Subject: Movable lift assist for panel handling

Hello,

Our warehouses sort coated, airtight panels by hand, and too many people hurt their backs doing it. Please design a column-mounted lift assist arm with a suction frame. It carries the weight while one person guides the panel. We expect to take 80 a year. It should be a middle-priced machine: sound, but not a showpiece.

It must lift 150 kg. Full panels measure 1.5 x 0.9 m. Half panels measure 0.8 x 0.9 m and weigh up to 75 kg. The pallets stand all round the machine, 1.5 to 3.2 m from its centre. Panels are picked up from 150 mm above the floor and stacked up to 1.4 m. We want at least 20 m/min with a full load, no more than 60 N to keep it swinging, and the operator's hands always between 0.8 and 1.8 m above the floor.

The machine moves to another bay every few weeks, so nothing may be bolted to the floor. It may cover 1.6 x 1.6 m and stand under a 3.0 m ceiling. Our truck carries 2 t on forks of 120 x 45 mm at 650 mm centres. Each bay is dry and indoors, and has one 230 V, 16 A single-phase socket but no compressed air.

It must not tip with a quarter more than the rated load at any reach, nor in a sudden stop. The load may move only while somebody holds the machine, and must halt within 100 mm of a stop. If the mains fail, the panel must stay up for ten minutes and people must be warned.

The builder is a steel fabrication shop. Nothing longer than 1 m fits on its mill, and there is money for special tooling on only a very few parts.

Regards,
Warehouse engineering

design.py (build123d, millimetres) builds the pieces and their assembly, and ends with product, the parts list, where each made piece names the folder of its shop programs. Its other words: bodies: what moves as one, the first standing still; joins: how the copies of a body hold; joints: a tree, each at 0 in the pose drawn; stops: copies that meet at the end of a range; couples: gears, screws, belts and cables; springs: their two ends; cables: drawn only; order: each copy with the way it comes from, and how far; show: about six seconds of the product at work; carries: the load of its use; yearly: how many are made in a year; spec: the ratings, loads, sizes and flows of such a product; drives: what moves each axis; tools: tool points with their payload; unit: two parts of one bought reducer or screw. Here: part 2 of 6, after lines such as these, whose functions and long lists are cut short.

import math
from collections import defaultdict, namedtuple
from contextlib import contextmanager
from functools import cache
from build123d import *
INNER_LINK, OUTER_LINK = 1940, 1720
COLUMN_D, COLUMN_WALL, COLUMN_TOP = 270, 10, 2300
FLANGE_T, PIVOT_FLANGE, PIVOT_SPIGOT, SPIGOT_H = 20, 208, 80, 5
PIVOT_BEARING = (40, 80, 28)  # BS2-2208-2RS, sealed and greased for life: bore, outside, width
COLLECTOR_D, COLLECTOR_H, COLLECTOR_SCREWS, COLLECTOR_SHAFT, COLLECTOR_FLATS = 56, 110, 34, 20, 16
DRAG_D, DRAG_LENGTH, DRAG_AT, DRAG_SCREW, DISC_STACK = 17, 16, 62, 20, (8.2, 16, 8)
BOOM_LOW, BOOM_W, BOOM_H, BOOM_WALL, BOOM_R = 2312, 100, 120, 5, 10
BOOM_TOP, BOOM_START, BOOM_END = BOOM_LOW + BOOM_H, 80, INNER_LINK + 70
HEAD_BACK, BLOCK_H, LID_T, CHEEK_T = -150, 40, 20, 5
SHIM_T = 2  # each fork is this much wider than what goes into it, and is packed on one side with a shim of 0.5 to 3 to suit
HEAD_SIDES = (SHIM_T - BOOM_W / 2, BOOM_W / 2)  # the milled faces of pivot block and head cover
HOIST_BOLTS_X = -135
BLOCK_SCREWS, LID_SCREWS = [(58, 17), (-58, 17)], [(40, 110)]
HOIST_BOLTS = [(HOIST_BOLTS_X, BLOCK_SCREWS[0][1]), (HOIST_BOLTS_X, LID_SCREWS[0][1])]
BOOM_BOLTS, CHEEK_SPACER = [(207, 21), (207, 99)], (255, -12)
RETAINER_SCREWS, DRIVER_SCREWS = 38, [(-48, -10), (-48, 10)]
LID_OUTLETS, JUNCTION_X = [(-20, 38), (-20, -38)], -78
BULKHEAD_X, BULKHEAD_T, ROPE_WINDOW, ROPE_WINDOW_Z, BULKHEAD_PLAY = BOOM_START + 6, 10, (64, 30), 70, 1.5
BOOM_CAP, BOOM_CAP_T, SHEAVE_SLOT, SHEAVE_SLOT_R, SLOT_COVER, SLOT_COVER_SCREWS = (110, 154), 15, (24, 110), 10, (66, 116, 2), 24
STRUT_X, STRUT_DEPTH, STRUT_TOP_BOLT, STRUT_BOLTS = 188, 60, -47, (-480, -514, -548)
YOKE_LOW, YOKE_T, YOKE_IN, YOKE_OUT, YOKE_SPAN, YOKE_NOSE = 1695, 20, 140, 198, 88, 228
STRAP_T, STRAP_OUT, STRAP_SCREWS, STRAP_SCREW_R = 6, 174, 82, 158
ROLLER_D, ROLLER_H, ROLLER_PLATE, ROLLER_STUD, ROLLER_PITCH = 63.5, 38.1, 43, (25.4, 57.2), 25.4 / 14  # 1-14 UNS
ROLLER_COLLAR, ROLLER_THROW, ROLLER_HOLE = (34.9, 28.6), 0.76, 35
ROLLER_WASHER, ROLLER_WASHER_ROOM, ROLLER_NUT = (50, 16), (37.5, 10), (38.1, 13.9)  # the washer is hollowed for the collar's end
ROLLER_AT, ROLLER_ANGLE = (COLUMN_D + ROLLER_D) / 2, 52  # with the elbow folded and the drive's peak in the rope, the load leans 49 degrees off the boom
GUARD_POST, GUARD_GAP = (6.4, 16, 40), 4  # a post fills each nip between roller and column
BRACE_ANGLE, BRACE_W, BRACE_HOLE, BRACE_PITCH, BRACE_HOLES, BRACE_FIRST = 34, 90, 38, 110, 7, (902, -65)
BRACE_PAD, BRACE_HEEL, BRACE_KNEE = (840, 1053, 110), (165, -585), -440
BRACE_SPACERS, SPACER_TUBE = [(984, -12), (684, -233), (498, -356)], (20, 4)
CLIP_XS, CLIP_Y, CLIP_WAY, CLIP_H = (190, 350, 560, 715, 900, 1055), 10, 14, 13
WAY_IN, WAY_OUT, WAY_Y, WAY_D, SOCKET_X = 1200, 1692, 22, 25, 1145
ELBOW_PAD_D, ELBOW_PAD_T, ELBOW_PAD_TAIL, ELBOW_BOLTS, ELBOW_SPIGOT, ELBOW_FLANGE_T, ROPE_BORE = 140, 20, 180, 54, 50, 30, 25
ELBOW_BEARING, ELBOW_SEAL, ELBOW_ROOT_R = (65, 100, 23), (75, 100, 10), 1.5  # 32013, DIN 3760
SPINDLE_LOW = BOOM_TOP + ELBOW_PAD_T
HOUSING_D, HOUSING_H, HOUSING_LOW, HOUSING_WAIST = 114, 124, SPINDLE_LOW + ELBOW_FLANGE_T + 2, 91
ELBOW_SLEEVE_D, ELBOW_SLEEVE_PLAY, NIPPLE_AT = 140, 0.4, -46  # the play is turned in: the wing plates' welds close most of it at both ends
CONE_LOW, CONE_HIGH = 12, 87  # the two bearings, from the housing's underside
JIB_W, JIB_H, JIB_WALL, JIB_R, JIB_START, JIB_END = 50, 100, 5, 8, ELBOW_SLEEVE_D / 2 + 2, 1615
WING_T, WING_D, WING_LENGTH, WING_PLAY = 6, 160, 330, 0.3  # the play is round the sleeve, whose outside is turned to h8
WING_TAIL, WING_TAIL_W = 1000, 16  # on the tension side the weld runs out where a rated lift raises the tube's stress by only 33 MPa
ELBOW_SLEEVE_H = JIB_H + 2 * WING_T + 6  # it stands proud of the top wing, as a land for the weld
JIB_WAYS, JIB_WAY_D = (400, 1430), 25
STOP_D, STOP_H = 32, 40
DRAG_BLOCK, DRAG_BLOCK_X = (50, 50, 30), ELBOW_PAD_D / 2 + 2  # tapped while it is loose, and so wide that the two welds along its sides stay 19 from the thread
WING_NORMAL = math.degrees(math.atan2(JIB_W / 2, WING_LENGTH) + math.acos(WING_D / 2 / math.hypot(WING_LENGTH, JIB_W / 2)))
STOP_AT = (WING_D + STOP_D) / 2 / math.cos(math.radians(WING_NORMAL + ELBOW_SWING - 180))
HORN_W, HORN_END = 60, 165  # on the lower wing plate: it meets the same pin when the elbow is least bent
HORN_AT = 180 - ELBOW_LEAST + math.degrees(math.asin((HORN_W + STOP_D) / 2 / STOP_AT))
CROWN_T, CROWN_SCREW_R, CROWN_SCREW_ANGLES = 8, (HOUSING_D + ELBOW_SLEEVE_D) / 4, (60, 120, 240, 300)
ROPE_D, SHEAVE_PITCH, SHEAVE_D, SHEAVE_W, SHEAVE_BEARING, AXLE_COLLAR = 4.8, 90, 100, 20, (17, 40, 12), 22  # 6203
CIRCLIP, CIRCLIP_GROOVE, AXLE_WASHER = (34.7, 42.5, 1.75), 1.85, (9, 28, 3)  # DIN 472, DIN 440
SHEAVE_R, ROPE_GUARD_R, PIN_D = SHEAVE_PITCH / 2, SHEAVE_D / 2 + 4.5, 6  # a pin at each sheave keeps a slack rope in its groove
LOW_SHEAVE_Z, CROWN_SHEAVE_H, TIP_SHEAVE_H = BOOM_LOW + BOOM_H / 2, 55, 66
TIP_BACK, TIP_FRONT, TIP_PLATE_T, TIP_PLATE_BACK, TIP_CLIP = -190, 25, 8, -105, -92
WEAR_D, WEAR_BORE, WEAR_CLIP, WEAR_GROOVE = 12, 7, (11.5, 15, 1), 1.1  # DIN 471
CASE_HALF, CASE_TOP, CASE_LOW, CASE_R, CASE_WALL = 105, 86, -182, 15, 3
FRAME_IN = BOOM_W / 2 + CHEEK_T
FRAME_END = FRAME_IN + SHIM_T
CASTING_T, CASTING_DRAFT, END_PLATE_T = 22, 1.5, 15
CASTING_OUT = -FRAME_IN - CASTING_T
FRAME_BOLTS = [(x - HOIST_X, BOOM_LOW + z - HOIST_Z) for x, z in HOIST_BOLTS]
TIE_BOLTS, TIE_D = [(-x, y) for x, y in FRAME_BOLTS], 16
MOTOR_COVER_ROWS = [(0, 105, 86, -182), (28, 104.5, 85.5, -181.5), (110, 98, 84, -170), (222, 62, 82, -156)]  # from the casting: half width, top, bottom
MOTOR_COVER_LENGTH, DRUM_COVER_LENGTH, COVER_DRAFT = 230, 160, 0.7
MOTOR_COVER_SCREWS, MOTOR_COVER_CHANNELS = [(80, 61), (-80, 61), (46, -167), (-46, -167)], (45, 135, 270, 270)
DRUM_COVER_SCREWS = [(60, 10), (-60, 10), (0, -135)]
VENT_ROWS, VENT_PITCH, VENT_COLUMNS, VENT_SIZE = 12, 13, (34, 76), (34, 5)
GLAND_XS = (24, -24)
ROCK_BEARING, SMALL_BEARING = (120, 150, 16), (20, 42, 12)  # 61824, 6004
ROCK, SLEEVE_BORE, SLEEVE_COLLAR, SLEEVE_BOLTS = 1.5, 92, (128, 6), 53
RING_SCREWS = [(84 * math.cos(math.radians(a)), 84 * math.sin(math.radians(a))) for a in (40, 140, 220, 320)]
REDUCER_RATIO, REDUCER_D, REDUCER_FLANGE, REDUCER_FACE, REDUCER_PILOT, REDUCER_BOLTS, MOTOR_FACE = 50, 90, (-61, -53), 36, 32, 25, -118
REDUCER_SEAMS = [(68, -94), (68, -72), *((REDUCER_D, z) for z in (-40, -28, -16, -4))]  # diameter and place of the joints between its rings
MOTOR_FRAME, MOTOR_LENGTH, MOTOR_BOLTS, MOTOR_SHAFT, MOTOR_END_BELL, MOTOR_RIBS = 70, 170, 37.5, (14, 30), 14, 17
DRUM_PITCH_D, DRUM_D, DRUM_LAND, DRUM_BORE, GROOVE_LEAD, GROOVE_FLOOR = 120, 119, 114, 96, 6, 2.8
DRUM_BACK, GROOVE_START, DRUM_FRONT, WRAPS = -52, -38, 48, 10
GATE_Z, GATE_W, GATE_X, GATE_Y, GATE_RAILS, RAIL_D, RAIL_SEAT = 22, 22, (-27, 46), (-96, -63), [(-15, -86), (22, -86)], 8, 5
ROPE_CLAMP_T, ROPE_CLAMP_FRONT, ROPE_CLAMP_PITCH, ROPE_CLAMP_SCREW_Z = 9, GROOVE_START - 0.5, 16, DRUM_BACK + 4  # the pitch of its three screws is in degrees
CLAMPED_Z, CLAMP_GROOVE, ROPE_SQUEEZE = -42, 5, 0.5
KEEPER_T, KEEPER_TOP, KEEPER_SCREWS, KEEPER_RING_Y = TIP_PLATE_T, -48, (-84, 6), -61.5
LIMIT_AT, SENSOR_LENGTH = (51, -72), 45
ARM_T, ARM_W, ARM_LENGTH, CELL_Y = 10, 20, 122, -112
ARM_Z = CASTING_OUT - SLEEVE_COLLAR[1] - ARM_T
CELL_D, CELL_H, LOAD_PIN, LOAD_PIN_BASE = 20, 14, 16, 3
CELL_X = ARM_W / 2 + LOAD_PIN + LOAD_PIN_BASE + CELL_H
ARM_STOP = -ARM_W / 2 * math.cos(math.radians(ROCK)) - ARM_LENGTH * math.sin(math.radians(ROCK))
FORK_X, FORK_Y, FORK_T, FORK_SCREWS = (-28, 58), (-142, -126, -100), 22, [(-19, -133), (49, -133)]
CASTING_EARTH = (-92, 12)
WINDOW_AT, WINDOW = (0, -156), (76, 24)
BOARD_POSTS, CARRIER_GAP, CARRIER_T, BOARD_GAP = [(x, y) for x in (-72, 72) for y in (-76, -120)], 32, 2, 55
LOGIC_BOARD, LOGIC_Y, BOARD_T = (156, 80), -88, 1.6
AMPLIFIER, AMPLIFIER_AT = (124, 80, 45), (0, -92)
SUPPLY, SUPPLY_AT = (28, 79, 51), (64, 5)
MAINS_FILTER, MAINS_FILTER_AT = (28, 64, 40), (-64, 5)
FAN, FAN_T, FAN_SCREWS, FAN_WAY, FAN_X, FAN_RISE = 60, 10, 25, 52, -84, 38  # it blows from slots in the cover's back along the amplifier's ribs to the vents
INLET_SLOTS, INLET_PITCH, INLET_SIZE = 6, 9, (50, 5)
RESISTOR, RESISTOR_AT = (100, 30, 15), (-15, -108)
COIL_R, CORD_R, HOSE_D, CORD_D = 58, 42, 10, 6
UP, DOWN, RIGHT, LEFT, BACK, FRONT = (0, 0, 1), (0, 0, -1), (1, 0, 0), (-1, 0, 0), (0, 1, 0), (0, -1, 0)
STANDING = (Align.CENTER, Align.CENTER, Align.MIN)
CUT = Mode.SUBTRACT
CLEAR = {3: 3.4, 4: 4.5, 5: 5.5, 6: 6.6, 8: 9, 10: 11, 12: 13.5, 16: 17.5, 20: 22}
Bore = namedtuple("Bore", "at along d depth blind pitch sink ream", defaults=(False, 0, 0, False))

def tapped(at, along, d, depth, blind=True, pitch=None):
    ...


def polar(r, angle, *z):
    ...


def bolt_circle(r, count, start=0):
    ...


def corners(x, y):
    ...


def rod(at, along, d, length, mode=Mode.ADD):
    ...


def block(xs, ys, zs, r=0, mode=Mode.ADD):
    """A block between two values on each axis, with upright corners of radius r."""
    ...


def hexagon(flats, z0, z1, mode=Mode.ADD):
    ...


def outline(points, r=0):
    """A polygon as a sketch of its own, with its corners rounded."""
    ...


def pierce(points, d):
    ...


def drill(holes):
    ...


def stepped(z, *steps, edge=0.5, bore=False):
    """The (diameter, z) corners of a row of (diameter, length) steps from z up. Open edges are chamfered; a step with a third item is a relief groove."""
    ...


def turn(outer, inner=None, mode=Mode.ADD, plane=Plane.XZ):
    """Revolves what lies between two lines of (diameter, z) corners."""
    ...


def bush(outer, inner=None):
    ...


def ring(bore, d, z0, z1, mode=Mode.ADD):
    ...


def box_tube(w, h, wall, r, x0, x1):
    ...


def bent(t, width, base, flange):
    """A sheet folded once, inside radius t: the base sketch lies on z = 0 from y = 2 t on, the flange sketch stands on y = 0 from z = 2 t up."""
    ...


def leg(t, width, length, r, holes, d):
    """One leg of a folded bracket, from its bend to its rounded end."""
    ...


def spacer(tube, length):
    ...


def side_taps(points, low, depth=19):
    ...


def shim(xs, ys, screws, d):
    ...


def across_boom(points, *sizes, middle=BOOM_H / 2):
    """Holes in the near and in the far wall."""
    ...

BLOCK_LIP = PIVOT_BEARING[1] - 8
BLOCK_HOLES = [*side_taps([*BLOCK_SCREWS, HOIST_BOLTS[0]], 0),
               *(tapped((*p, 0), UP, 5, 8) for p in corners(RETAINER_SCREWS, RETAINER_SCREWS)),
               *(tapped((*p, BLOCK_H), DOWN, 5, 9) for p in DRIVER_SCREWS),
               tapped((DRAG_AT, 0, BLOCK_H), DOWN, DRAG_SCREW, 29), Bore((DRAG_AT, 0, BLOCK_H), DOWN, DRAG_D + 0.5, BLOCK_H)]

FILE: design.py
LID_HOLES = [*side_taps([*LID_SCREWS, HOIST_BOLTS[1]], BOOM_H - LID_T), tapped((JUNCTION_X, 0, LID_T), DOWN, 8, LID_T, False),
             *(tapped((*p, LID_T), DOWN, 16, LID_T, False, 1.5) for p in [*LID_OUTLETS, (DRAG_AT, 0)])]
SLEEVED = (CLEAR[10], SPACER_TUBE[0] + 0.5)
ROPE_GUARDS = {name: polar(ROPE_GUARD_R, angle) for name, angle in (("inner sheave", 315), ("elbow sheave", 133), ("tip sheave", 43))}  # from the axle
BOOM_HOLES = [*across_boom(BOOM_BOLTS, *SLEEVED), *across_boom([(INNER_LINK - SHEAVE_R, BOOM_H / 2)], AXLE_COLLAR + 0.5, AXLE_COLLAR + 0.5),
              *across_boom([(INNER_LINK - SHEAVE_R + ROPE_GUARDS["inner sheave"][0], BOOM_H / 2 + ROPE_GUARDS["inner sheave"][1])], PIN_D, PIN_D),
              tapped((SOCKET_X, CLIP_Y + CLIP_WAY, BOOM_H / 2), DOWN, 8, BOOM_WALL, False, 1),
              *(tapped((x, CLIP_Y, BOOM_H / 2), DOWN, 5, BOOM_WALL, False) for x in CLIP_XS),
              Bore((WAY_IN, WAY_Y, BOOM_H / 2), DOWN, WAY_D, BOOM_WALL), Bore((WAY_OUT, WAY_Y, -BOOM_H / 2), UP, WAY_D, BOOM_WALL),
              Bore((INNER_LINK, 0, BOOM_H / 2), DOWN, WAY_D, BOOM_WALL)]
STRUT_LOW = YOKE_LOW + YOKE_T - BOOM_LOW
STRUT_HOLES = across_boom([(z, 0) for z in (STRUT_TOP_BOLT, *STRUT_BOLTS)], *SLEEVED, middle=0)
STRAP_POINTS = [polar(STRAP_SCREW_R, s * STRAP_SCREWS) for s in (-1, 1)]
ROLLER_POINTS = [polar(ROLLER_AT, s * ROLLER_ANGLE) for s in (-1, 1)]
GUARD_AT, GUARD_OFF = ((d + GUARD_POST[1]) / 2 + GUARD_GAP for d in (COLUMN_D, ROLLER_D))
GUARD_ANGLE = math.degrees(math.acos((GUARD_AT ** 2 + ROLLER_AT ** 2 - GUARD_OFF ** 2) / (2 * GUARD_AT * ROLLER_AT)))
GUARD_POINTS = [polar(GUARD_AT, a + b) for a, b in corners(ROLLER_ANGLE, GUARD_ANGLE)]
ROLLER_PLACES = [Pos(*p, 0) * Rot(0, 0, s * (ROLLER_ANGLE + 90)) for p, s in zip(ROLLER_POINTS, (-1, 1))]  # the collars stand in the middle of their range
YOKE_SEATS = [Bore(tuple((place * Pos(ROLLER_THROW, 0, YOKE_T)).position), DOWN, ROLLER_HOLE, YOKE_T) for place in ROLLER_PLACES]
YOKE_HOLES = [tapped((*p, YOKE_T), DOWN, d, YOKE_T, False) for d, points in ((8, STRAP_POINTS), (6, GUARD_POINTS)) for p in points]
ROLLER_WASHER_OUTER = stepped(0, ROLLER_WASHER)
ROLLER_WASHER_INNER = stepped(0, ROLLER_WASHER_ROOM, (ROLLER_STUD[0] + 0.6, ROLLER_WASHER[1] - ROLLER_WASHER_ROOM[1]), bore=True)
ELBOW_PAD_HOLES = [*(tapped((*p, ELBOW_PAD_T), DOWN, 12, ELBOW_PAD_T, False) for p in bolt_circle(ELBOW_BOLTS, 6, 30)), tapped((-STOP_AT, 0, ELBOW_PAD_T), DOWN, 16, ELBOW_PAD_T, False)]
SLOT_COVER_POINTS = [(-SLOT_COVER_SCREWS, 0), (SLOT_COVER_SCREWS, 0)]
BOOM_CAP_HOLES = [tapped((*p, BOOM_CAP_T), DOWN, 5, BOOM_CAP_T, False) for p in SLOT_COVER_POINTS]


@cache
def make_pivot_block():
    with BuildPart() as body:
        block((HEAD_BACK, BOOM_START), HEAD_SIDES, (0, BLOCK_H))
        turn([(PIVOT_BEARING[1] + 1, 0), (PIVOT_BEARING[1], 0.5), (PIVOT_BEARING[1], PIVOT_BEARING[2]), (BLOCK_LIP, PIVOT_BEARING[2]), (BLOCK_LIP, BLOCK_H)], mode=CUT)
        drill(BLOCK_HOLES)
    return body.part


@cache
def make_bearing_retainer():
    with BuildPart() as plate:
        with BuildSketch():
            RectangleRounded(BOOM_W - 4, BOOM_W - 4, 8)
            pierce([(0, 0)], BLOCK_LIP)
            pierce(corners(RETAINER_SCREWS, RETAINER_SCREWS), CLEAR[5])
        extrude(amount=3)
    return plate.part


@cache
def make_collector_driver():
    with BuildPart() as plate:
        with BuildSketch():
            add(outline([(-58, -18), (18, -18), (18, 18), (-58, 18)], 6))
            RectangleRounded(COLLECTOR_FLATS + 0.4, COLLECTOR_SHAFT + 2, 1.5, mode=CUT)
            pierce(DRIVER_SCREWS, CLEAR[5])
        extrude(amount=3)
    return plate.part


@cache
def make_head_cover():
    with BuildPart() as cover:
        block((HEAD_BACK, BOOM_START), HEAD_SIDES, (0, LID_T))
        drill(LID_HOLES)
    return cover.part


@cache
def make_block_shim():
    return shim((HEAD_BACK, BOOM_START), (0, BLOCK_H), [*BLOCK_SCREWS, HOIST_BOLTS[0]], 10)


@cache
def make_cover_shim():
    return shim((HEAD_BACK, BOOM_START), (BOOM_H - LID_T, BOOM_H), [*LID_SCREWS, HOIST_BOLTS[1]], 10)


@cache
def make_hoist_shim():
    return shim((HEAD_BACK, 2 * HOIST_BOLTS_X - HEAD_BACK), (0, BOOM_H), HOIST_BOLTS, 10)


@cache
def make_head_cheek():
    with BuildPart() as cheek:
        with BuildSketch():
            add(outline([(HEAD_BACK, 0), (STRUT_X - 28, 0), (STRUT_X - 28, -78), (STRUT_X + 27, -78), (290, -3), (290, BOOM_H), (HEAD_BACK, BOOM_H)], 5))
            pierce([*BLOCK_SCREWS, *LID_SCREWS, *HOIST_BOLTS, *BOOM_BOLTS, CHEEK_SPACER, (STRUT_X, STRUT_TOP_BOLT)], CLEAR[10])
        extrude(amount=CHEEK_T)
    return cheek.part


@cache
def make_boom():
    with BuildPart() as boom:
        box_tube(BOOM_W, BOOM_H, BOOM_WALL, BOOM_R, BOOM_START, BOOM_END)
        drill(BOOM_HOLES)
    return boom.part


@cache
def make_bulkhead():
    with BuildPart() as plate:
        with BuildSketch():
            RectangleRounded(BOOM_W - 2 * BOOM_WALL - BULKHEAD_PLAY, BOOM_H - 2 * BOOM_WALL - BULKHEAD_PLAY, BOOM_R - 2)
            with Locations((0, ROPE_WINDOW_Z - BOOM_H / 2)):
                SlotOverall(*ROPE_WINDOW, mode=CUT)
        extrude(amount=BULKHEAD_T)
    return plate.part


@cache
def make_boom_cap():
    """The inner sheave goes in through its slot, whose corners are well rounded because the elbow's torque shears the cap."""
    with BuildPart() as plate:
        with BuildSketch():
            RectangleRounded(*BOOM_CAP, BOOM_R)
            RectangleRounded(*SHEAVE_SLOT, SHEAVE_SLOT_R, mode=CUT)
        extrude(amount=BOOM_CAP_T)
        drill(BOOM_CAP_HOLES)
    return plate.part


@cache
def make_slot_cover():
    with BuildPart() as plate:
        with BuildSketch():
            RectangleRounded(*SLOT_COVER[:2], 6)
            pierce(SLOT_COVER_POINTS, CLEAR[5])
        extrude(amount=SLOT_COVER[2])
    return plate.part


@cache
def make_brace():
    slope, half = math.tan(math.radians(BRACE_ANGLE)), BRACE_W / 2 / math.cos(math.radians(BRACE_ANGLE))
    height = lambda x, side: BRACE_FIRST[1] + (x - BRACE_FIRST[0]) * slope + side * half
    run = lambda z, side: BRACE_FIRST[0] + (z - BRACE_FIRST[1] - side * half) / slope
    (back, front, top), (heel, low) = BRACE_PAD, BRACE_HEEL
    with BuildPart() as brace:
        with BuildSketch():
            add(outline([(heel, low), (run(low, -1), low), (front, height(front, -1)), (front, top), (back, top), (back, height(back, 1)), (run(BRACE_KNEE, 1), BRACE_KNEE), (heel, BRACE_KNEE)], 8))
            pierce([Vector(BRACE_FIRST) - Vector(polar(k * BRACE_PITCH, BRACE_ANGLE)) for k in range(BRACE_HOLES)], BRACE_HOLE)
            pierce([*BRACE_SPACERS, *((STRUT_X, z) for z in STRUT_BOLTS)], CLEAR[10])
        extrude(amount=CHEEK_T)
    return brace.part


@cache
def make_brace_spacer():
    return spacer(SPACER_TUBE, BOOM_W)


@cache
def make_boom_sleeve():
    """Goes in through one wall of the tube and stands on the other."""
    return spacer(SPACER_TUBE, BOOM_W - BOOM_WALL)


@cache
def make_down_tube():
    with BuildPart() as tube:
        box_tube(BOOM_W, STRUT_DEPTH, BOOM_WALL, BOOM_R, STRUT_LOW, 0)
        drill(STRUT_HOLES)
    return tube.part


@cache
def make_roller_yoke():
    with BuildPart() as yoke:
        with BuildSketch() as plan:
            Circle(YOKE_OUT)
            add(outline([polar(YOKE_OUT - 1, -42), (YOKE_NOSE, -62), (YOKE_NOSE, 62), polar(YOKE_OUT - 1, 42)]))
            add(outline([(0, 0), polar(400, -YOKE_SPAN), (400, -400), (400, 400), polar(400, YOKE_SPAN)]), mode=Mode.INTERSECT)
            pierce([(0, 0)], 2 * YOKE_IN)
            fillet([v for v in plan.vertices() if v.X < 50 or v.X > YOKE_NOSE - 1], 8)
        extrude(amount=YOKE_T)
        drill([seat._replace(sink=ROLLER_HOLE + 1) for seat in YOKE_SEATS] + YOKE_HOLES)
    return yoke.part


@cache
def make_yoke_strap():
    with BuildPart() as strap:
        with BuildSketch() as plan:
            Circle(STRAP_OUT)
            pierce([(0, 0)], 2 * YOKE_IN + 4)
            add(outline([(0, 0), polar(400, 6 - STRAP_SCREWS), (400, -400), (400, 400), polar(400, STRAP_SCREWS - 6)]), mode=CUT)
            fillet([v for v in plan.vertices() if v.X > 0], 6)
            pierce(STRAP_POINTS, CLEAR[8])
        extrude(amount=STRAP_T)
    return strap.part


@cache
def make_roller_stud():
    with BuildPart() as stud:
        d, length = ROLLER_STUD
        turn([(d, -length), (d, 0), (ROLLER_PLATE, 0), (ROLLER_PLATE, ROLLER_H + 1.6)])
        rod((ROLLER_THROW, 0, 0), DOWN, *ROLLER_COLLAR)
        hexagon(12.7, ROLLER_H - 10, ROLLER_H + 1.6, CUT)
    return stud.part


@cache
def make_roller_tyre():
    with BuildPart() as tyre:
        turn(stepped(0.8, (ROLLER_D, ROLLER_H)), [(ROLLER_PLATE + 0.1, 0.8), (ROLLER_PLATE + 0.1, ROLLER_H + 0.8)])
    return tyre.part


@cache
def make_roller_washer():
    return bush(ROLLER_WASHER_OUTER, ROLLER_WASHER_INNER)


@cache
def make_roller_nut():
    with BuildPart() as nut:
        hexagon(ROLLER_NUT[0], 0, ROLLER_NUT[1])
        Hole(ROLLER_STUD[0] / 2)
    return nut.part


@cache
def make_elbow_pad():
    with BuildPart() as pad:
        with BuildSketch():
            Circle(ELBOW_PAD_D / 2)
            with Locations((-ELBOW_PAD_TAIL / 2, 0)):
                RectangleRounded(ELBOW_PAD_TAIL, 64, 12)
            pierce([(0, 0)], ELBOW_SPIGOT + 0.6)
        extrude(amount=ELBOW_PAD_T)
        drill(ELBOW_PAD_HOLES)
    return pad.part


@cache
def make_junction_box():
    with BuildPart() as dome:
        turn([(8, -14), (8, 0), (72, 0), (74, 62), (66, 82), (48, 98), (20, 106)])
        turn([(66, 4), (68, 60), (42, 94)], mode=CUT)
    return dome.part


@cache
def make_cable_clip():
    """It grips the hose and the signal cable, one to each side of its screw."""
    with BuildPart() as clip:
        block((-7, 7), (-22, 22), (0, CLIP_H), 3)
        for y, d in ((-CLIP_WAY, HOSE_D), (CLIP_WAY, CORD_D)):
            rod((-7, y, d / 2), RIGHT, d, 14, CUT)
            block((-7, 7), (y - d / 2, y + d / 2), (0, d / 2), mode=CUT)
        rod((0, 0, 0), UP, CLEAR[5], CLIP_H, CUT)
    return clip.part


# ================================================================ elbow and outer arm
CONE_SEAT = HOUSING_LOW + CONE_LOW - SPINDLE_LOW
ELBOW_OUTER = stepped(-SPIGOT_H, (ELBOW_SPIGOT, SPIGOT_H), (ELBOW_PAD_D, ELBOW_FLANGE_T), (ELBOW_SEAL[0], CONE_SEAT - ELBOW_FLANGE_T),
                      (ELBOW_BEARING[0] + 0.02, CONE_HIGH - CONE_LOW + ELBOW_BEARING[2] - 3), (ELBOW_BEARING[0] - 3, 4, "relief"), (ELBOW_BEARING[0], 12))
ELBOW_ROOTS = [(ELBOW_SEAL[0], ELBOW_FLANGE_T), (ELBOW_BEARING[0] + 0.02, CONE_SEAT)]
ELBOW_INNER = stepped(-SPIGOT_H, (ROPE_BORE, ELBOW_OUTER[-1][1] + SPIGOT_H), bore=True)
ELBOW_HOLES = [Bore((*p, ELBOW_FLANGE_T), DOWN, CLEAR[12], ELBOW_FLANGE_T, sink=26.9) for p in bolt_circle(ELBOW_BOLTS, 6, 30)]
HOUSING_OUTER = stepped(0, (HOUSING_D, ELBOW_SLEEVE_H), (ELBOW_SLEEVE_D, HOUSING_H - ELBOW_SLEEVE_H))
ELBOW_SLEEVE_OUTER, ELBOW_SLEEVE_INNER = stepped(0, (ELBOW_SLEEVE_D, ELBOW_SLEEVE_H), edge=1), stepped(0, (HOUSING_D + ELBOW_SLEEVE_PLAY, ELBOW_SLEEVE_H), bore=True, edge=1)
CUP_SEAT = ELBOW_BEARING[1] - 0.02  # N7
HOUSING_INNER = stepped(0, (CUP_SEAT, CONE_LOW + ELBOW_BEARING[2]), (HOUSING_WAIST, CONE_HIGH - CONE_LOW - ELBOW_BEARING[2]), (CUP_SEAT, HOUSING_H - CONE_HIGH), bore=True, edge=0)
CROWN_POINTS = [polar(CROWN_SCREW_R, a) for a in CROWN_SCREW_ANGLES]
HOUSING_HOLES = [Bore((*p, HOUSING_H), DOWN, CLEAR[6], HOUSING_H - ELBOW_SLEEVE_H) for p in CROWN_POINTS]
ELBOW_SLEEVE_HOLES = [tapped((*p, ELBOW_SLEEVE_H), DOWN, 6, 18) for p in CROWN_POINTS]
CROWN_HOLES = [tapped((NIPPLE_AT, 0, CROWN_T), DOWN, 6, CROWN_T, False)]
DRAG_BLOCK_HOLES = [tapped((DRAG_BLOCK[0], 0, 0), LEFT, DRAG_SCREW, 33), Bore((DRAG_BLOCK[0], 0, 0), LEFT, DRAG_D + 0.5, DRAG_BLOCK[0])]
JIB_HOLES = [Bore((x, 0, -JIB_H / 2), UP, JIB_WAY_D, JIB_WALL) for x in JIB_WAYS]
SHEAVE_LIP = (SHEAVE_W - SHEAVE_BEARING[2]) / 2
SHEAVE_INNER = stepped(0, (SHEAVE_BEARING[1] - 5, SHEAVE_LIP), (SHEAVE_BEARING[1] - 0.08, SHEAVE_W - SHEAVE_LIP), bore=True)
SHEAVE_OUTER = stepped(0, (SHEAVE_D, SHEAVE_W))
GROOVE_R, GROOVE_FLANK = 3, 20
STOP_OUTER, STOP_INNER = stepped(0, (STOP_D, STOP_H)), stepped(0, (16.5, STOP_H), bore=True, edge=0)
WEAR_GRIP = TIP_PLATE_T + 0.1
WEAR_OUTER = stepped(-WEAR_GRIP - WEAR_GROOVE - 3, (WEAR_D - 0.1, 3), (WEAR_CLIP[0], WEAR_GROOVE, "relief"), (WEAR_D - 0.1, WEAR_GRIP), (WEAR_D + 5, 3))
WEAR_INNER = stepped(WEAR_OUTER[0][1], (WEAR_BORE, WEAR_OUTER[-1][1] - WEAR_OUTER[0][1]), bore=True, edge=1)
TIP_PLATE_HOLES = [Bore((0, 0, 0), UP, WEAR_D, TIP_PLATE_T, ream=True), tapped((TIP_CLIP, 0, 0), UP, 5, TIP_PLATE_T, False)]


@cache
def make_elbow_spindle():
    """Of quenched and tempered bar. The swinging load bends it to and fro with 125 MPa at the lower bearing, so both shoulders have a root radius."""
    with BuildPart() as spindle:
        turn(ELBOW_OUTER, ELBOW_INNER)
        fillet([e for e in spindle.edges().filter_by(GeomType.CIRCLE) if any(math.dist((2 * e.radius, e.arc_center.Z), root) < 0.01 for root in ELBOW_ROOTS)], ELBOW_ROOT_R)
        drill(ELBOW_HOLES)
    return spindle.part


@cache
def make_elbow_housing():
    """A finished cartridge: it is bedded in retaining compound in the arm's sleeve after all welding, and held by the crown's screws."""
    with BuildPart() as housing:
        turn(HOUSING_OUTER, HOUSING_INNER)
        drill(HOUSING_HOLES)
    return housing.part


@cache
def make_elbow_sleeve():
    with BuildPart() as sleeve:
        turn(ELBOW_SLEEVE_OUTER, ELBOW_SLEEVE_INNER)
        drill(ELBOW_SLEEVE_HOLES)
    return sleeve.part


@cache
def make_drag_block():
    length, w, h = DRAG_BLOCK
    with BuildPart() as body:
        block((0, length), (-w / 2, w / 2), (-h / 2, h / 2))
        drill(DRAG_BLOCK_HOLES)
    return body.part


@cache
def make_elbow_seal():
    with BuildPart() as seal:
        bore, d, width = ELBOW_SEAL
        turn([(d, 0), (d, width)], [(bore + 4, 0), (bore, width - 2), (bore + 3, width)])
    return seal.part


def wing(*tail, horn=False):
    side = [polar(WING_D / 2, WING_NORMAL), (WING_LENGTH, JIB_W / 2), *tail]
    with BuildPart() as plate:
        with BuildSketch() as plan:
            Circle(WING_D / 2)
            add(outline([*side, *((x, -y) for x, y in side[::-1])]))
            fillet(plan.vertices().group_by(Axis.X)[-1], WING_TAIL_W / 2 - 1)
            if horn:
                with Locations(Rot(0, 0, HORN_AT) * Pos(HORN_END / 2, 0)):
                    RectangleRounded(HORN_END, HORN_W, 6)
            pierce([(0, 0)], ELBOW_SLEEVE_D + WING_PLAY)
        extrude(amount=WING_T)
    return plate.part


@cache
def make_wing_plate():
    return wing(horn=True)


@cache
def make_top_wing_plate():
    return wing((WING_TAIL, WING_TAIL_W / 2))


@cache
def make_outer_boom():
    with BuildPart() as boom:
        box_tube(JIB_W, JIB_H, JIB_WALL, JIB_R, JIB_START, JIB_END)
        drill(JIB_HOLES)
    return boom.part


@cache
def make_tip_cheek():
    with BuildPart() as cheek:
        with BuildSketch():
            add(outline([(TIP_BACK, 12), (TIP_PLATE_BACK - 25, 12), (TIP_PLATE_BACK - 10, 0), (TIP_FRONT, 0), (TIP_FRONT, 85), (-15, 125), (-80, 125), (-120, JIB_H - 12), (TIP_BACK, JIB_H - 12)], 6))
            pierce([(-SHEAVE_R, TIP_SHEAVE_H)], CLEAR[8])
            pierce([Vector(-SHEAVE_R, TIP_SHEAVE_H) + Vector(ROPE_GUARDS["tip sheave"])], PIN_D)
        extrude(amount=CHEEK_T)
    return cheek.part


@cache
def make_tip_plate():
    with BuildPart() as plate:
        with BuildSketch():
            with Locations(((TIP_PLATE_BACK + TIP_FRONT) / 2, 0)):
                RectangleRounded(TIP_FRONT - TIP_PLATE_BACK, JIB_W + 2 * CHEEK_T + 10, 5)
        extrude(amount=TIP_PLATE_T)
        drill(TIP_PLATE_HOLES)
    return plate.part


@cache
def make_crown_plate():
    with BuildPart() as plate:
        with BuildSketch():
            Circle(ELBOW_SLEEVE_D / 2 + 3)
            pierce([(0, 0)], 16)
            pierce(CROWN_POINTS, CLEAR[6])
        extrude(amount=CROWN_T)
        drill(CROWN_HOLES)
    return plate.part


@cache
def make_crown_cheek():
    with BuildPart() as cheek:
        with BuildSketch():
            add(outline([(-15, 0), (SHEAVE_R + 2, 0), (SHEAVE_R + 22, CROWN_SHEAVE_H - 15), (SHEAVE_R + 22, CROWN_SHEAVE_H + 20), (20, CROWN_SHEAVE_H + 51), (-4, CROWN_SHEAVE_H + 51), (-15, 15)], 3))
            pierce([(SHEAVE_R, CROWN_SHEAVE_H)], CLEAR[8])
            pierce([Vector(SHEAVE_R, CROWN_SHEAVE_H) + Vector(ROPE_GUARDS["elbow sheave"])], PIN_D)
        extrude(amount=CHEEK_T)
    return cheek.part


@cache
def make_sheave():
    root = (SHEAVE_PITCH - ROPE_D) / 2 + GROOVE_R
    with BuildPart() as sheave:
        turn(SHEAVE_OUTER, SHEAVE_INNER)
        ring(0, CIRCLIP[1], SHEAVE_W - SHEAVE_LIP, SHEAVE_W - SHEAVE_LIP + CIRCLIP_GROOVE, CUT)
        with BuildSketch(Plane.XZ):
            with Locations((root, SHEAVE_W / 2)):
                Circle(GROOVE_R)
            flank = [(root + polar(GROOVE_R, 90 + GROOVE_FLANK)[0] + polar(k, GROOVE_FLANK)[0], polar(GROOVE_R, 90 + GROOVE_FLANK)[1] + polar(k, GROOVE_FLANK)[1]) for k in (0, 10)]
            add(outline([*((r, SHEAVE_W / 2 + z) for r, z in flank), *((r, SHEAVE_W / 2 - z) for r, z in flank[::-1])]))
        revolve(axis=Axis.Z, mode=CUT)
    return sheave.part


def axle_lines(ends):
    """The seat is g6, and its end stays 0.5 short, so that the screws clamp the bearing between collar and sleeve."""
    low, high = ends[0], ends[1] - 0.5
    holes = [tapped((0, 0, low), UP, 8, 15), tapped((0, 0, high), DOWN, 8, 15)]
    return stepped(low, (AXLE_COLLAR, -SHEAVE_BEARING[2] / 2 - low), (SHEAVE_BEARING[0] - 0.01, high + SHEAVE_BEARING[2] / 2)), holes


def sleeve_lines(ends):
    length = ends[1] - SHEAVE_BEARING[2] / 2
    return stepped(0, (AXLE_COLLAR, length), edge=0.3), stepped(0, (SHEAVE_BEARING[0] + 0.5, length), bore=True, edge=0)


def axle(ends):
    with BuildPart() as pin:
        turn(axle_lines(ends)[0])
        drill(axle_lines(ends)[1])
    return pin.part


LONG_AXLE, SHORT_AXLE = (-BOOM_W / 2, BOOM_W / 2), (-JIB_W / 2, JIB_W / 2 - SHIM_T)  # the ends of collar and sleeve, from the sheave's middle


@cache
def make_long_axle():
    return axle(LONG_AXLE)


@cache
def make_short_axle():
    return axle(SHORT_AXLE)


@cache
def make_long_axle_sleeve():
    return bush(*sleeve_lines(LONG_AXLE))


@cache
def make_short_axle_sleeve():
    return bush(*sleeve_lines(SHORT_AXLE))


@cache
def make_sheave_shim():
    """It is held by its tail, and slid in between sleeve and cheek."""
    return shim((-AXLE_COLLAR / 2, AXLE_COLLAR / 2), (-AXLE_COLLAR / 2, 1.5 * AXLE_COLLAR), [(0, 0)], 8)


@cache
def make_elbow_stop():
    return bush(STOP_OUTER, STOP_INNER)


@cache
def make_wear_ring():
    return bush(WEAR_OUTER, WEAR_INNER)


# ================================================================ hoist
def case_outline(half=CASE_HALF, top=CASE_TOP, low=CASE_LOW, inset=0):
    """The hoist's section: a tall octagon with rounded corners."""
    shoulder, hip = 0.31 * half, 0.46 * half
    right = [(half - hip, low), (half, low + hip), (half, top - shoulder), (half - shoulder, top)]
    with BuildSketch() as section:
        add(outline([*right, *((-x, y) for x, y in right[::-1])], CASE_R))
        if inset:
            offset(amount=-inset)
    return section.sketch


CASTING_LIP = ROCK_BEARING[1] - 8
CASTING_HOLES = [*(Bore((*p, 0), UP, CLEAR[10], CASTING_T) for p in FRAME_BOLTS), *(Bore((*p, 0), UP, CLEAR[8], CASTING_T) for p in TIE_BOLTS),
                 *(tapped((*p, 0), UP, 4, 11) for p in [*RING_SCREWS, *BOARD_POSTS, *MOTOR_COVER_SCREWS]),
                 *(tapped((*p, 0), UP, 6, 16) for p in FORK_SCREWS), tapped((*CASTING_EARTH, 0), UP, 5, 11), tapped((*LIMIT_AT, 0), UP, 8, CASTING_T, False, 1)]
GLAND_WAY = (0, *polar(1, -CASTING_DRAFT))
GLAND_HOLES = [tapped((x, CASE_LOW + CASTING_T / 2 * math.tan(math.radians(CASTING_DRAFT)), CASTING_T / 2), GLAND_WAY, 16, 19, False, 1.5) for x in GLAND_XS]
CASTING_SEATS = [Bore((*p, CASTING_T), DOWN, RAIL_D + 0.03, RAIL_SEAT, True, ream=True) for p in GATE_RAILS]
END_PLATE_SEAT, END_PLATE_LIP = SMALL_BEARING[1] - 0.02, SMALL_BEARING[1] - 6  # N7
END_PLATE_DEPTH = SMALL_BEARING[2] + 0.5  # the rocking bearing alone locates the drive
RESISTOR_SCREWS = [(RESISTOR_AT[0] + s * (RESISTOR[0] / 2 - 6), RESISTOR_AT[1]) for s in (-1, 1)]
END_PLATE_WAY = (-45, -140)
END_PLATE_HOLES = [*(Bore((*p, 0), UP, CLEAR[10], END_PLATE_T) for p in FRAME_BOLTS), *(Bore((*p, 0), UP, CLEAR[8], END_PLATE_T) for p in TIE_BOLTS),
                   *(tapped((*p, 0), UP, 4, END_PLATE_T, False) for p in [*DRUM_COVER_SCREWS, *RESISTOR_SCREWS]),
                   tapped((*LIMIT_AT, 0), UP, 8, END_PLATE_T, False, 1), Bore((*END_PLATE_WAY, 0), UP, 16, END_PLATE_T)]
END_PLATE_SEATS = [Bore((*p, 0), UP, RAIL_D + 0.03, RAIL_SEAT, True, ream=True) for p in GATE_RAILS]
TIE_OUTER = stepped(-FRAME_IN, (TIE_D, FRAME_IN + FRAME_END))
TIE_HOLES = [tapped((0, 0, -FRAME_IN), UP, 8, 20), tapped((0, 0, FRAME_END), DOWN, 8, 20)]
GATE_RAIL_OUTER = stepped(0.05 - FRAME_IN - RAIL_SEAT, (RAIL_D, FRAME_IN + FRAME_END + 2 * RAIL_SEAT - 0.1))
SLEEVE_OUTER = stepped(-SLEEVE_COLLAR[1], SLEEVE_COLLAR, (ROCK_BEARING[0] + 0.01, ROCK_BEARING[2]))
SLEEVE_INNER = stepped(-SLEEVE_COLLAR[1], (SLEEVE_BORE, SLEEVE_COLLAR[1] + ROCK_BEARING[2]), bore=True)
SLEEVE_POINTS = bolt_circle(SLEEVE_BOLTS, 6)
SLEEVE_HOLES = [Bore((*p, -SLEEVE_COLLAR[1]), UP, CLEAR[6], SLEEVE_COLLAR[1] + ROCK_BEARING[2]) for p in SLEEVE_POINTS]
ARM_HOLES = [Bore((*p, ARM_T), DOWN, CLEAR[6], ARM_T) for p in SLEEVE_POINTS]
DRUM_OUTER = stepped(DRUM_BACK, (DRUM_LAND, GROOVE_START - DRUM_BACK), (DRUM_D, DRUM_FRONT - GROOVE_START), (26, FRAME_END - DRUM_FRONT), (SMALL_BEARING[0] + 0.01, SMALL_BEARING[2]))
DRUM_INNER = [(DRUM_BORE + 1, DRUM_BACK), (DRUM_BORE, DRUM_BACK + 0.5), (DRUM_BORE, REDUCER_FACE), (REDUCER_PILOT, REDUCER_FACE), (REDUCER_PILOT, REDUCER_FACE + 5), (0, REDUCER_FACE + 5)]
DRUM_POINTS = bolt_circle(REDUCER_BOLTS, 6)

ROPE_CLAMP_ANGLES, ROPE_CLAMP_R = [90 + k * ROPE_CLAMP_PITCH for k in (-1, 0, 1)], DRUM_LAND / 2 + ROPE_CLAMP_T
ROPE_CLAMP_HOLES = [Bore(polar(ROPE_CLAMP_R, a, ROPE_CLAMP_SCREW_Z), polar(-1, a, 0), CLEAR[5], ROPE_CLAMP_T + 1) for a in ROPE_CLAMP_ANGLES]
CLAMP_GROOVE_R = DRUM_LAND / 2 + ROPE_D - ROPE_SQUEEZE - CLAMP_GROOVE / 2  # to the centre of its round floor
DRUM_HOLES = [*(Bore((*p, DRUM_FRONT), DOWN, CLEAR[6], DRUM_FRONT - REDUCER_FACE) for p in DRUM_POINTS),
              *(tapped(polar(DRUM_LAND / 2, a, ROPE_CLAMP_SCREW_Z), polar(-1, a, 0), 5, (DRUM_LAND - DRUM_BORE) / 2 + 1, False) for a in ROPE_CLAMP_ANGLES)]
GROOVE_ROOT = (DRUM_PITCH_D - ROPE_D) / 2
FOLLOWER_Z = GATE_Z + GROOVE_LEAD  # one turn ahead of the rope
FOLLOWER_TIP = -GATE_Y[1] - GROOVE_ROOT - 0.2
FOLLOWER_DEPTH = 16  # it stands on the floor of its hole, and the drum keeps it in; the rope passes 0.6 beside it
FOLLOWER_OUTER = [(5, -FOLLOWER_DEPTH), (6.03, 1 - FOLLOWER_DEPTH), (6.03, FOLLOWER_TIP - (6.03 - 2.4) / 2 / math.tan(math.radians(30))), (2.4, FOLLOWER_TIP)]
SHOE_HOLES = [*(Bore((*p, GATE_W / 2), DOWN, RAIL_D + 0.2, GATE_W) for p in GATE_RAILS),
              Bore((0, GATE_Y[1], GROOVE_LEAD), FRONT, 6, FOLLOWER_DEPTH, True, ream=True),
              *(tapped((GATE_X[1], KEEPER_SCREWS[0], s * KEEPER_SCREWS[1]), LEFT, 4, 14) for s in (-1, 1))]
KEEPER_HOLES = [Bore((0, KEEPER_RING_Y, KEEPER_T), DOWN, WEAR_D, KEEPER_T, ream=True), *(Bore((s * KEEPER_SCREWS[1], KEEPER_SCREWS[0], KEEPER_T), DOWN, CLEAR[4], KEEPER_T) for s in (-1, 1))]
FORK_AXIS = FORK_T - (CASTING_OUT - ARM_Z - ARM_T / 2)
FORK_HOLES = [*(Bore((*p, FORK_T), DOWN, CLEAR[6], FORK_T) for p in FORK_SCREWS),
              tapped((FORK_X[1], CELL_Y, FORK_AXIS), LEFT, 6, FORK_X[1] - CELL_X, False), tapped((FORK_X[0], CELL_Y, FORK_AXIS), RIGHT, 8, ARM_STOP - FORK_X[0], False, 1)]
LOAD_PIN_OUTER = stepped(-7, (5, 5), (3.8, 2, "relief"), (14, LOAD_PIN_BASE), (6, LOAD_PIN))
SPRING_D, SPRING_WIRE, SPRING_COILS, SPRING_FREE = 11, 1.2, 6, 28
CARRIED = {"Servo amplifier": (AMPLIFIER, AMPLIFIER_AT, (45, 0)), "Power supply": (SUPPLY, SUPPLY_AT, (0, 27)), "Mains filter": (MAINS_FILTER, MAINS_FILTER_AT, (0, 22))}  # size, place, screws
MOTOR_POINTS = bolt_circle(MOTOR_BOLTS, 4, 45)


def casting_plan():
    with BuildSketch() as plan:
        add(case_outline())
        with Locations(WINDOW_AT):
            SlotOverall(*WINDOW, mode=CUT)
    return plan.sketch


@cache
def make_centre_casting():
    with BuildPart() as casting:
        extrude(casting_plan(), CASTING_T, taper=CASTING_DRAFT)
        turn([(ROCK_BEARING[1] + 1, 0), (ROCK_BEARING[1], 0.5), (ROCK_BEARING[1], ROCK_BEARING[2]), (CASTING_LIP, ROCK_BEARING[2]), (CASTING_LIP, CASTING_T)], mode=CUT)
        drill(CASTING_HOLES + CASTING_SEATS + GLAND_HOLES)
    return casting.part


@cache
def make_end_plate():
    with BuildPart() as plate:
        with BuildSketch():
            add(outline([(-99, -130), (-75, -154), (75, -154), (99, -130), (99, -15), (55, 34), (-55, 34), (-99, -15)], 8))
        extrude(amount=END_PLATE_T)
        turn([(END_PLATE_SEAT + 1, 0), (END_PLATE_SEAT, 0.5), (END_PLATE_SEAT, END_PLATE_DEPTH), (END_PLATE_LIP, END_PLATE_DEPTH), (END_PLATE_LIP, END_PLATE_T)], mode=CUT)
        drill(END_PLATE_HOLES + END_PLATE_SEATS)
    return plate.part


@cache
def make_tie_rod():
    with BuildPart() as tie:
        turn(TIE_OUTER)
        drill(TIE_HOLES)
    return tie.part


@cache
def make_gate_rail():
    return bush(GATE_RAIL_OUTER)


@cache
def make_rocking_ring():
    with BuildPart() as plate:
        with BuildSketch():
            Circle(79)
            with Locations(*RING_SCREWS):
                Circle(7)
            pierce([(0, 0)], CASTING_LIP + 2)
            pierce(RING_SCREWS, CLEAR[4])
        extrude(amount=2)
    return plate.part


@cache
def make_drive_sleeve():
    with BuildPart() as sleeve:
        turn(SLEEVE_OUTER, SLEEVE_INNER)
        drill(SLEEVE_HOLES)
    return sleeve.part


@cache
def make_reaction_arm():
    with BuildPart() as arm:
        with BuildSketch() as plan:
            Circle(SLEEVE_COLLAR[0] / 2)
            with Locations((0, -ARM_LENGTH / 2)):
                Rectangle(ARM_W, ARM_LENGTH)
            fillet([v for v in plan.vertices() if -ARM_LENGTH + 1 < v.Y < -1], 12)
            pierce([(0, 0)], SLEEVE_BORE)
        extrude(amount=ARM_T)
        drill(ARM_HOLES)
    return arm.part


@cache
def make_drum():
    rise = DRUM_D / 2 + 0.5 - GROOVE_ROOT
    mouth = GROOVE_FLOOR / 2 + rise * math.tan(math.radians(30))
    with BuildPart() as one_turn:
        with BuildLine() as path:
            Helix(GROOVE_LEAD, GROOVE_LEAD, GROOVE_ROOT)
        with BuildSketch(Plane.XZ):
            add(outline([(GROOVE_ROOT, -GROOVE_FLOOR / 2), (GROOVE_ROOT + rise, -mouth), (GROOVE_ROOT + rise, mouth), (GROOVE_ROOT, GROOVE_FLOOR / 2)]))
        sweep(path=path.line, is_frenet=True)
    with BuildPart() as drum:
        turn(DRUM_OUTER, [*DRUM_INNER, (0, DRUM_OUTER[-1][1])])
        for k in range(-12, 5):
            add(Location((0, 0, FOLLOWER_Z + k * GROOVE_LEAD), (0, 0, -90)) * one_turn.part, mode=CUT)
        drill(DRUM_HOLES)
    return drum.part


@cache
def make_rope_clamp():
    """A shoe on the drum's land, with a flat for each screw; its groove is shallower than the rope. The origin lies on the drum's axis."""
    crest = ROPE_CLAMP_R / math.cos(math.radians(ROPE_CLAMP_PITCH / 2))
    back = [polar(crest, 90 + (k - 1.5) * ROPE_CLAMP_PITCH) for k in range(4)]
    with BuildPart() as clamp:
        with BuildSketch(Plane.XY.offset(DRUM_BACK)):
            add(outline([*back, (back[-1][0], 0), (back[0][0], 0)]))
            Circle(DRUM_LAND / 2, mode=CUT)
        extrude(amount=ROPE_CLAMP_FRONT - DRUM_BACK)
        with BuildSketch(Plane.XZ):
            with Locations((CLAMP_GROOVE_R - CLAMP_GROOVE / 2, CLAMPED_Z)):
                SlotCenterToCenter(CLAMP_GROOVE, CLAMP_GROOVE)
        revolve(axis=Axis.Z, mode=CUT)
        drill(ROPE_CLAMP_HOLES)
    return clamp.part


@cache
def make_gate_shoe():
    with BuildPart() as shoe:
        (back, front), (low, top) = GATE_X, GATE_Y
        with BuildSketch(Plane.XY.offset(-GATE_W / 2)):
            add(outline([(back, low), (front, low), (front, top - 12), (front - 12, top), (back, top)], 2))
        extrude(amount=GATE_W)
        drill(SHOE_HOLES)
    return shoe.part


@cache
def make_gate_keeper():
    with BuildPart() as keeper:
        block((-GATE_W / 2, GATE_W / 2), (GATE_Y[0], KEEPER_TOP), (0, KEEPER_T), 3)
        drill(KEEPER_HOLES)
    return keeper.part


@cache
def make_groove_follower():
    return bush(FOLLOWER_OUTER)


@cache
def make_proximity_switch():
    """M8 x 1 barrel; its sensing face is at z = 0."""
    return bush([(8, -SENSOR_LENGTH), (8, 0)])


@cache
def make_cell_fork():
    (left, right), (low, floor, top) = FORK_X, FORK_Y
    with BuildPart() as fork:
        with BuildSketch():
            add(outline([(left, low), (right, low), (right, top), (CELL_X, top), (CELL_X, floor - 2), (ARM_STOP, floor - 2), (ARM_STOP, top), (left, top)], 3.5))
        extrude(amount=FORK_T)
        drill(FORK_HOLES)
    return fork.part


@cache
def make_load_cell():
    with BuildPart() as cell:
        turn([(6, -10), (6, 0), (CELL_D, 0), (CELL_D, CELL_H)])
        rod((0, 0, CELL_H), DOWN, 5, 9, CUT)
    return cell.part


@cache
def make_load_pin():
    return bush(LOAD_PIN_OUTER)


@cache
def make_slack_spring():
    with BuildPart() as spring:
        ring(SPRING_D - 2 * SPRING_WIRE, SPRING_D, 0, LOAD_PIN)
    return spring.part


@cache
def make_reducer_housing():
    """Primary and added planetary stage, with the flange between them and the motor's square adaptor."""
    back, front = REDUCER_FLANGE
    with BuildPart() as housing:
        turn([(68, MOTOR_FACE), (68, back), (SLEEVE_COLLAR[0], back), (SLEEVE_COLLAR[0], front), (REDUCER_D, front), (REDUCER_D, REDUCER_FACE - 9)])
        ring(0, SLEEVE_BORE - 0.1, back - 4, back)
        for d, z in REDUCER_SEAMS:
            ring(d - 1, d + 1, z, z + 1, CUT)
        with BuildSketch(Plane.XY.offset(MOTOR_FACE)):
            Rectangle(MOTOR_FRAME, MOTOR_FRAME)
            Circle(REDUCER_D / 2, mode=Mode.INTERSECT)
        extrude(amount=16)
        turn([(60, MOTOR_FACE), (60, MOTOR_FACE + 3), (32, MOTOR_FACE + 3), (32, MOTOR_FACE + 42), (12.1, MOTOR_FACE + 42), (12.1, 10), (50.1, 10), (50.1, REDUCER_FACE)], mode=CUT)
        for p in SLEEVE_POINTS:
            rod((*p, back), UP, 6, front - back, CUT)
        for p in MOTOR_POINTS:
            rod((*p, MOTOR_FACE), UP, 5, 16, CUT)
    return housing.part


@cache
def make_reducer_input():
    with BuildPart() as shaft:
        turn([(30, MOTOR_FACE + 6), (30, MOTOR_FACE + 41.9), (12, MOTOR_FACE + 41.9), (12, 9.5)])
        rod((0, 0, MOTOR_FACE), UP, MOTOR_SHAFT[0], MOTOR_SHAFT[1] + 2, CUT)
        block((0, 9.3), (-2.5, 2.5), (MOTOR_FACE, MOTOR_FACE + MOTOR_SHAFT[1]), mode=CUT)
    return shaft.part


@cache
def make_reducer_output():
    with BuildPart() as flange:
        turn([(50, 10.1), (50, REDUCER_FACE - 8.9), (70, REDUCER_FACE - 8.9), (70, REDUCER_FACE), (REDUCER_PILOT - 0.03, REDUCER_FACE), (REDUCER_PILOT - 0.03, REDUCER_FACE + 4)])
        for p in DRUM_POINTS:
            rod((*p, REDUCER_FACE), DOWN, 6, 8.9, CUT)
    return flange.part


MOTOR_BACK = MOTOR_FACE - MOTOR_LENGTH
MOTOR_PLUGS = [(x, MOTOR_FRAME / 2 + 24, MOTOR_BACK + 62) for x in (-15, 15)]


@cache
def make_motor_case():
    with BuildPart() as case:
        with BuildSketch(Plane.XY.offset(MOTOR_BACK)):
            Rectangle(MOTOR_FRAME, MOTOR_FRAME)
            with Locations(*corners(MOTOR_FRAME / 2, MOTOR_FRAME / 2)):
                RectangleRounded(28, 28, 5, mode=CUT)
        extrude(amount=MOTOR_LENGTH)
        with BuildSketch(Plane.XY.offset(MOTOR_BACK + MOTOR_END_BELL)):  # a groove beside each corner
            with Locations(*corners(MOTOR_FRAME / 2, MOTOR_RIBS), *corners(MOTOR_RIBS, MOTOR_FRAME / 2)):
                Rectangle(2, 2)
        extrude(amount=MOTOR_LENGTH, mode=CUT)
        with BuildSketch(Plane.XY.offset(MOTOR_BACK + MOTOR_END_BELL)):  # the end bell's seam
            Rectangle(MOTOR_FRAME + 2, MOTOR_FRAME + 2)
            Rectangle(MOTOR_FRAME - 1, MOTOR_FRAME - 1, mode=CUT)
        extrude(amount=1, mode=CUT)
        with BuildSketch(Plane.XY.offset(MOTOR_FACE)):
            Rectangle(MOTOR_FRAME, MOTOR_FRAME)
            Circle(REDUCER_D / 2, mode=Mode.INTERSECT)
            pierce(MOTOR_POINTS, CLEAR[5])
        extrude(amount=-8)
        ring(0, 59.97, MOTOR_FACE, MOTOR_FACE + 2.5)
        for x, y, z in MOTOR_PLUGS:
            rod((x, y, z), DOWN, 24, 52)
            rod((x * 0.7, y, MOTOR_BACK + 22), FRONT, 20, 25)
        turn([(14.1, MOTOR_BACK + 10), (14.1, MOTOR_BACK + 65), (38, MOTOR_BACK + 65), (38, MOTOR_FACE - 20), (14.1, MOTOR_FACE - 20), (14.1, MOTOR_FACE + 3)], mode=CUT)
    return case.part


@cache
def make_motor_rotor():
    d = MOTOR_SHAFT[0]
    with BuildPart() as rotor:
        turn([(d, MOTOR_BACK + 11), (d, MOTOR_BACK + 65.1), (37, MOTOR_BACK + 65.1), (37, MOTOR_FACE - 20.1), (d, MOTOR_FACE - 20.1), (d, MOTOR_FACE + MOTOR_SHAFT[1])])
        block((0, 9), (-2.5, 2.5), (MOTOR_FACE + 8, MOTOR_FACE + MOTOR_SHAFT[1] - 2))  # DIN 6885 key, 5 x 5
    return rotor.part


@cache
def make_carrier():
    """Its origin lies at the fold of the fan's flange; its x runs up the hoist, its y forward."""
    def flat(points):
        return [(y - AMPLIFIER_AT[1], x - FAN_X) for x, y in points]

    edge, width = FAN_X + 2 * CARRIER_T, FAN + 4
    with BuildSketch() as base:
        add(outline(flat([(edge, -130), (-edge, -130), (-edge, 48), (49, 48), (49, -48), (-49, -48), (-49, 48), (edge, 48)]), 5))
        pierce(flat(BOARD_POSTS), CLEAR[4])
        pierce(flat([(x + s * dx, y + s * dy) for _, (x, y), (dx, dy) in CARRIED.values() for s in (-1, 1)]), CLEAR[4])
    with BuildSketch() as flange:
        add(leg(CARRIER_T, width, FAN_RISE + width / 2, 4, [(x, FAN_RISE + z) for x, z in corners(FAN_SCREWS, FAN_SCREWS)], CLEAR[4]))
        pierce([(0, FAN_RISE)], FAN_WAY)
    with BuildPart() as plate:
        bent(CARRIER_T, width, base.sketch, flange.sketch)
    return plate.part


@cache
def make_fan():
    with BuildPart() as fan:
        block((-FAN / 2, FAN / 2), (-FAN / 2, FAN / 2), (0, FAN_T), 4)
        ring(26, FAN - 3, 0, FAN_T, CUT)
        with PolarLocations(20.5, 4):
            Box(17, 3, 1.5, align=STANDING)
        with Locations((0, 0, FAN_T / 2 + 0.5)), PolarLocations(19, 7):
            Box(15, 10, 1, rotation=(30, 0, 0))
        for p in corners(FAN_SCREWS, FAN_SCREWS):
            rod((*p, 0), UP, 4, FAN_T, CUT)
    return fan.part


def cased_unit(size, screws, ribs=0):
    """A bought electrical or air unit, standing on z = 0 over its two tapped holes."""
    w, h, depth = size
    with BuildPart() as unit:
        block((-w / 2, w / 2), (-h / 2, h / 2), (0, depth), 3)
        for k in range(ribs):
            with Locations((0, (k - (ribs - 1) / 2) * (h - 12) / ribs, depth)):
                Box(w, 4, 16, mode=CUT)
        for s in (-1, 1):
            rod((s * screws[0], s * screws[1], 0), UP, 4, 9, CUT)
    return unit.part


@cache
def make_servo_amplifier():
    return cased_unit(AMPLIFIER, CARRIED["Servo amplifier"][2], ribs=10)


@cache
def make_power_supply():
    return cased_unit(SUPPLY, CARRIED["Power supply"][2])


@cache
def make_mains_filter():
    return cased_unit(MAINS_FILTER, CARRIED["Mains filter"][2])


@cache
def make_braking_resistor():
    w, h, depth = RESISTOR
    with BuildPart() as resistor:
        block((-w / 2, w / 2), (-h / 2, h / 2), (0, 2), 2)
        block((12 - w / 2, w / 2 - 12), (-h / 2, h / 2), (2, depth))
        drill([Bore((s * (w / 2 - 6), 0, 0), UP, CLEAR[4], 2) for s in (-1, 1)])
    return resistor.part


@cache
def make_logic_board():
    with BuildPart() as board:
        with BuildSketch():
            RectangleRounded(*LOGIC_BOARD, 3)
            pierce([(x, y - LOGIC_Y) for x, y in BOARD_POSTS], 4.3)
        extrude(amount=BOARD_T)
    return board.part


def motor_cover_body(inset, rim=0):
    """The cover's outside, or with an inset its room; it grows along +z from the casting."""
    *_, (_, half, top, low) = MOTOR_COVER_ROWS
    rows = [(z, case_outline(*size, inset)) for z, *size in MOTOR_COVER_ROWS]
    nose = [(MOTOR_COVER_LENGTH - inset, case_outline(half, top, low, inset + 4))] if inset else [(MOTOR_COVER_LENGTH - 3, case_outline(half, top, low, 3)), (MOTOR_COVER_LENGTH, case_outline(half, top, low, 9))]
    with BuildPart() as body:
        loft([Plane.XY.offset(z) * section for z, section in [(-rim, rows[0][1])] * bool(rim) + rows + nose], ruled=True)
    return body.part


def screw_channels(width, z):
    """From each screw's seat to the nose, open to the outside."""
    for (x, y), angle in zip(MOTOR_COVER_SCREWS, MOTOR_COVER_CHANNELS):
        with BuildSketch(Plane.XY.offset(z)) as channel:
            with Locations(Location((x, y), angle) * Pos(15, 0)):
                SlotCenterToCenter(30, width)
        extrude(channel.sketch, MOTOR_COVER_LENGTH, taper=-1, mode=CUT)


def motor_cover_skin():
    outside = motor_cover_body(0)
    with BuildPart() as skin:
        add(outside)
        screw_channels(10, BOARD_GAP + CASE_WALL)
        for p in MOTOR_COVER_SCREWS:
            rod((*p, BOARD_GAP), UP, CLEAR[4], CASE_WALL, CUT)
    return skin.part


def motor_cover_room():
    inside = motor_cover_body(CASE_WALL, rim=1)
    with BuildPart() as room:
        add(inside)
        screw_channels(10 + 2 * CASE_WALL, BOARD_GAP)
    return room.part


def motor_cover_vents(start=-CASE_HALF - 1):
    with BuildPart() as vents:
        with BuildSketch(Plane.YZ.offset(start)):
            with Locations(*((38 - VENT_PITCH * k, z) for k in range(VENT_ROWS) for z in VENT_COLUMNS)):
                SlotOverall(*VENT_SIZE, rotation=75)
        extrude(amount=16 - CASE_HALF - start)
    return vents.part


INLET_AT = (AMPLIFIER_AT[1], CARRIER_GAP + FAN_RISE)


def motor_cover_inlets(start=CASE_HALF + 1):
    with BuildPart() as inlets:
        with BuildSketch(Plane.YZ.offset(start)):
            with Locations(INLET_AT), GridLocations(INLET_PITCH, 0, INLET_SLOTS, 1):
                SlotOverall(*INLET_SIZE, rotation=90)
        extrude(amount=CASE_HALF - 16 - start)
    return inlets.part


@cache
def make_motor_cover():
    """Its front, with the vents, is at -x."""
    skin, hollows = motor_cover_skin(), (motor_cover_room(), motor_cover_vents(), motor_cover_inlets())
    with BuildPart() as cover:
        add(skin)
        add(hollows, mode=CUT)
    return cover.part


DRUM_COVER_INSET, DRUM_COVER_FLOOR = CASTING_T * math.tan(math.radians(CASTING_DRAFT)), FRAME_IN + FRAME_END + END_PLATE_T


def drum_cover_body(wall, screw_d, screw_z):
    with BuildPart() as body:
        extrude(case_outline(inset=DRUM_COVER_INSET + wall), DRUM_COVER_LENGTH - wall, taper=COVER_DRAFT)
        fillet(body.edges().group_by(Axis.Z)[-1], 8 - wall)
        with Locations(*((*p, screw_z) for p in DRUM_COVER_SCREWS)):
            Cone(screw_d / 2, screw_d / 2 + 0.7, 40, align=STANDING, mode=CUT)
    return body.part
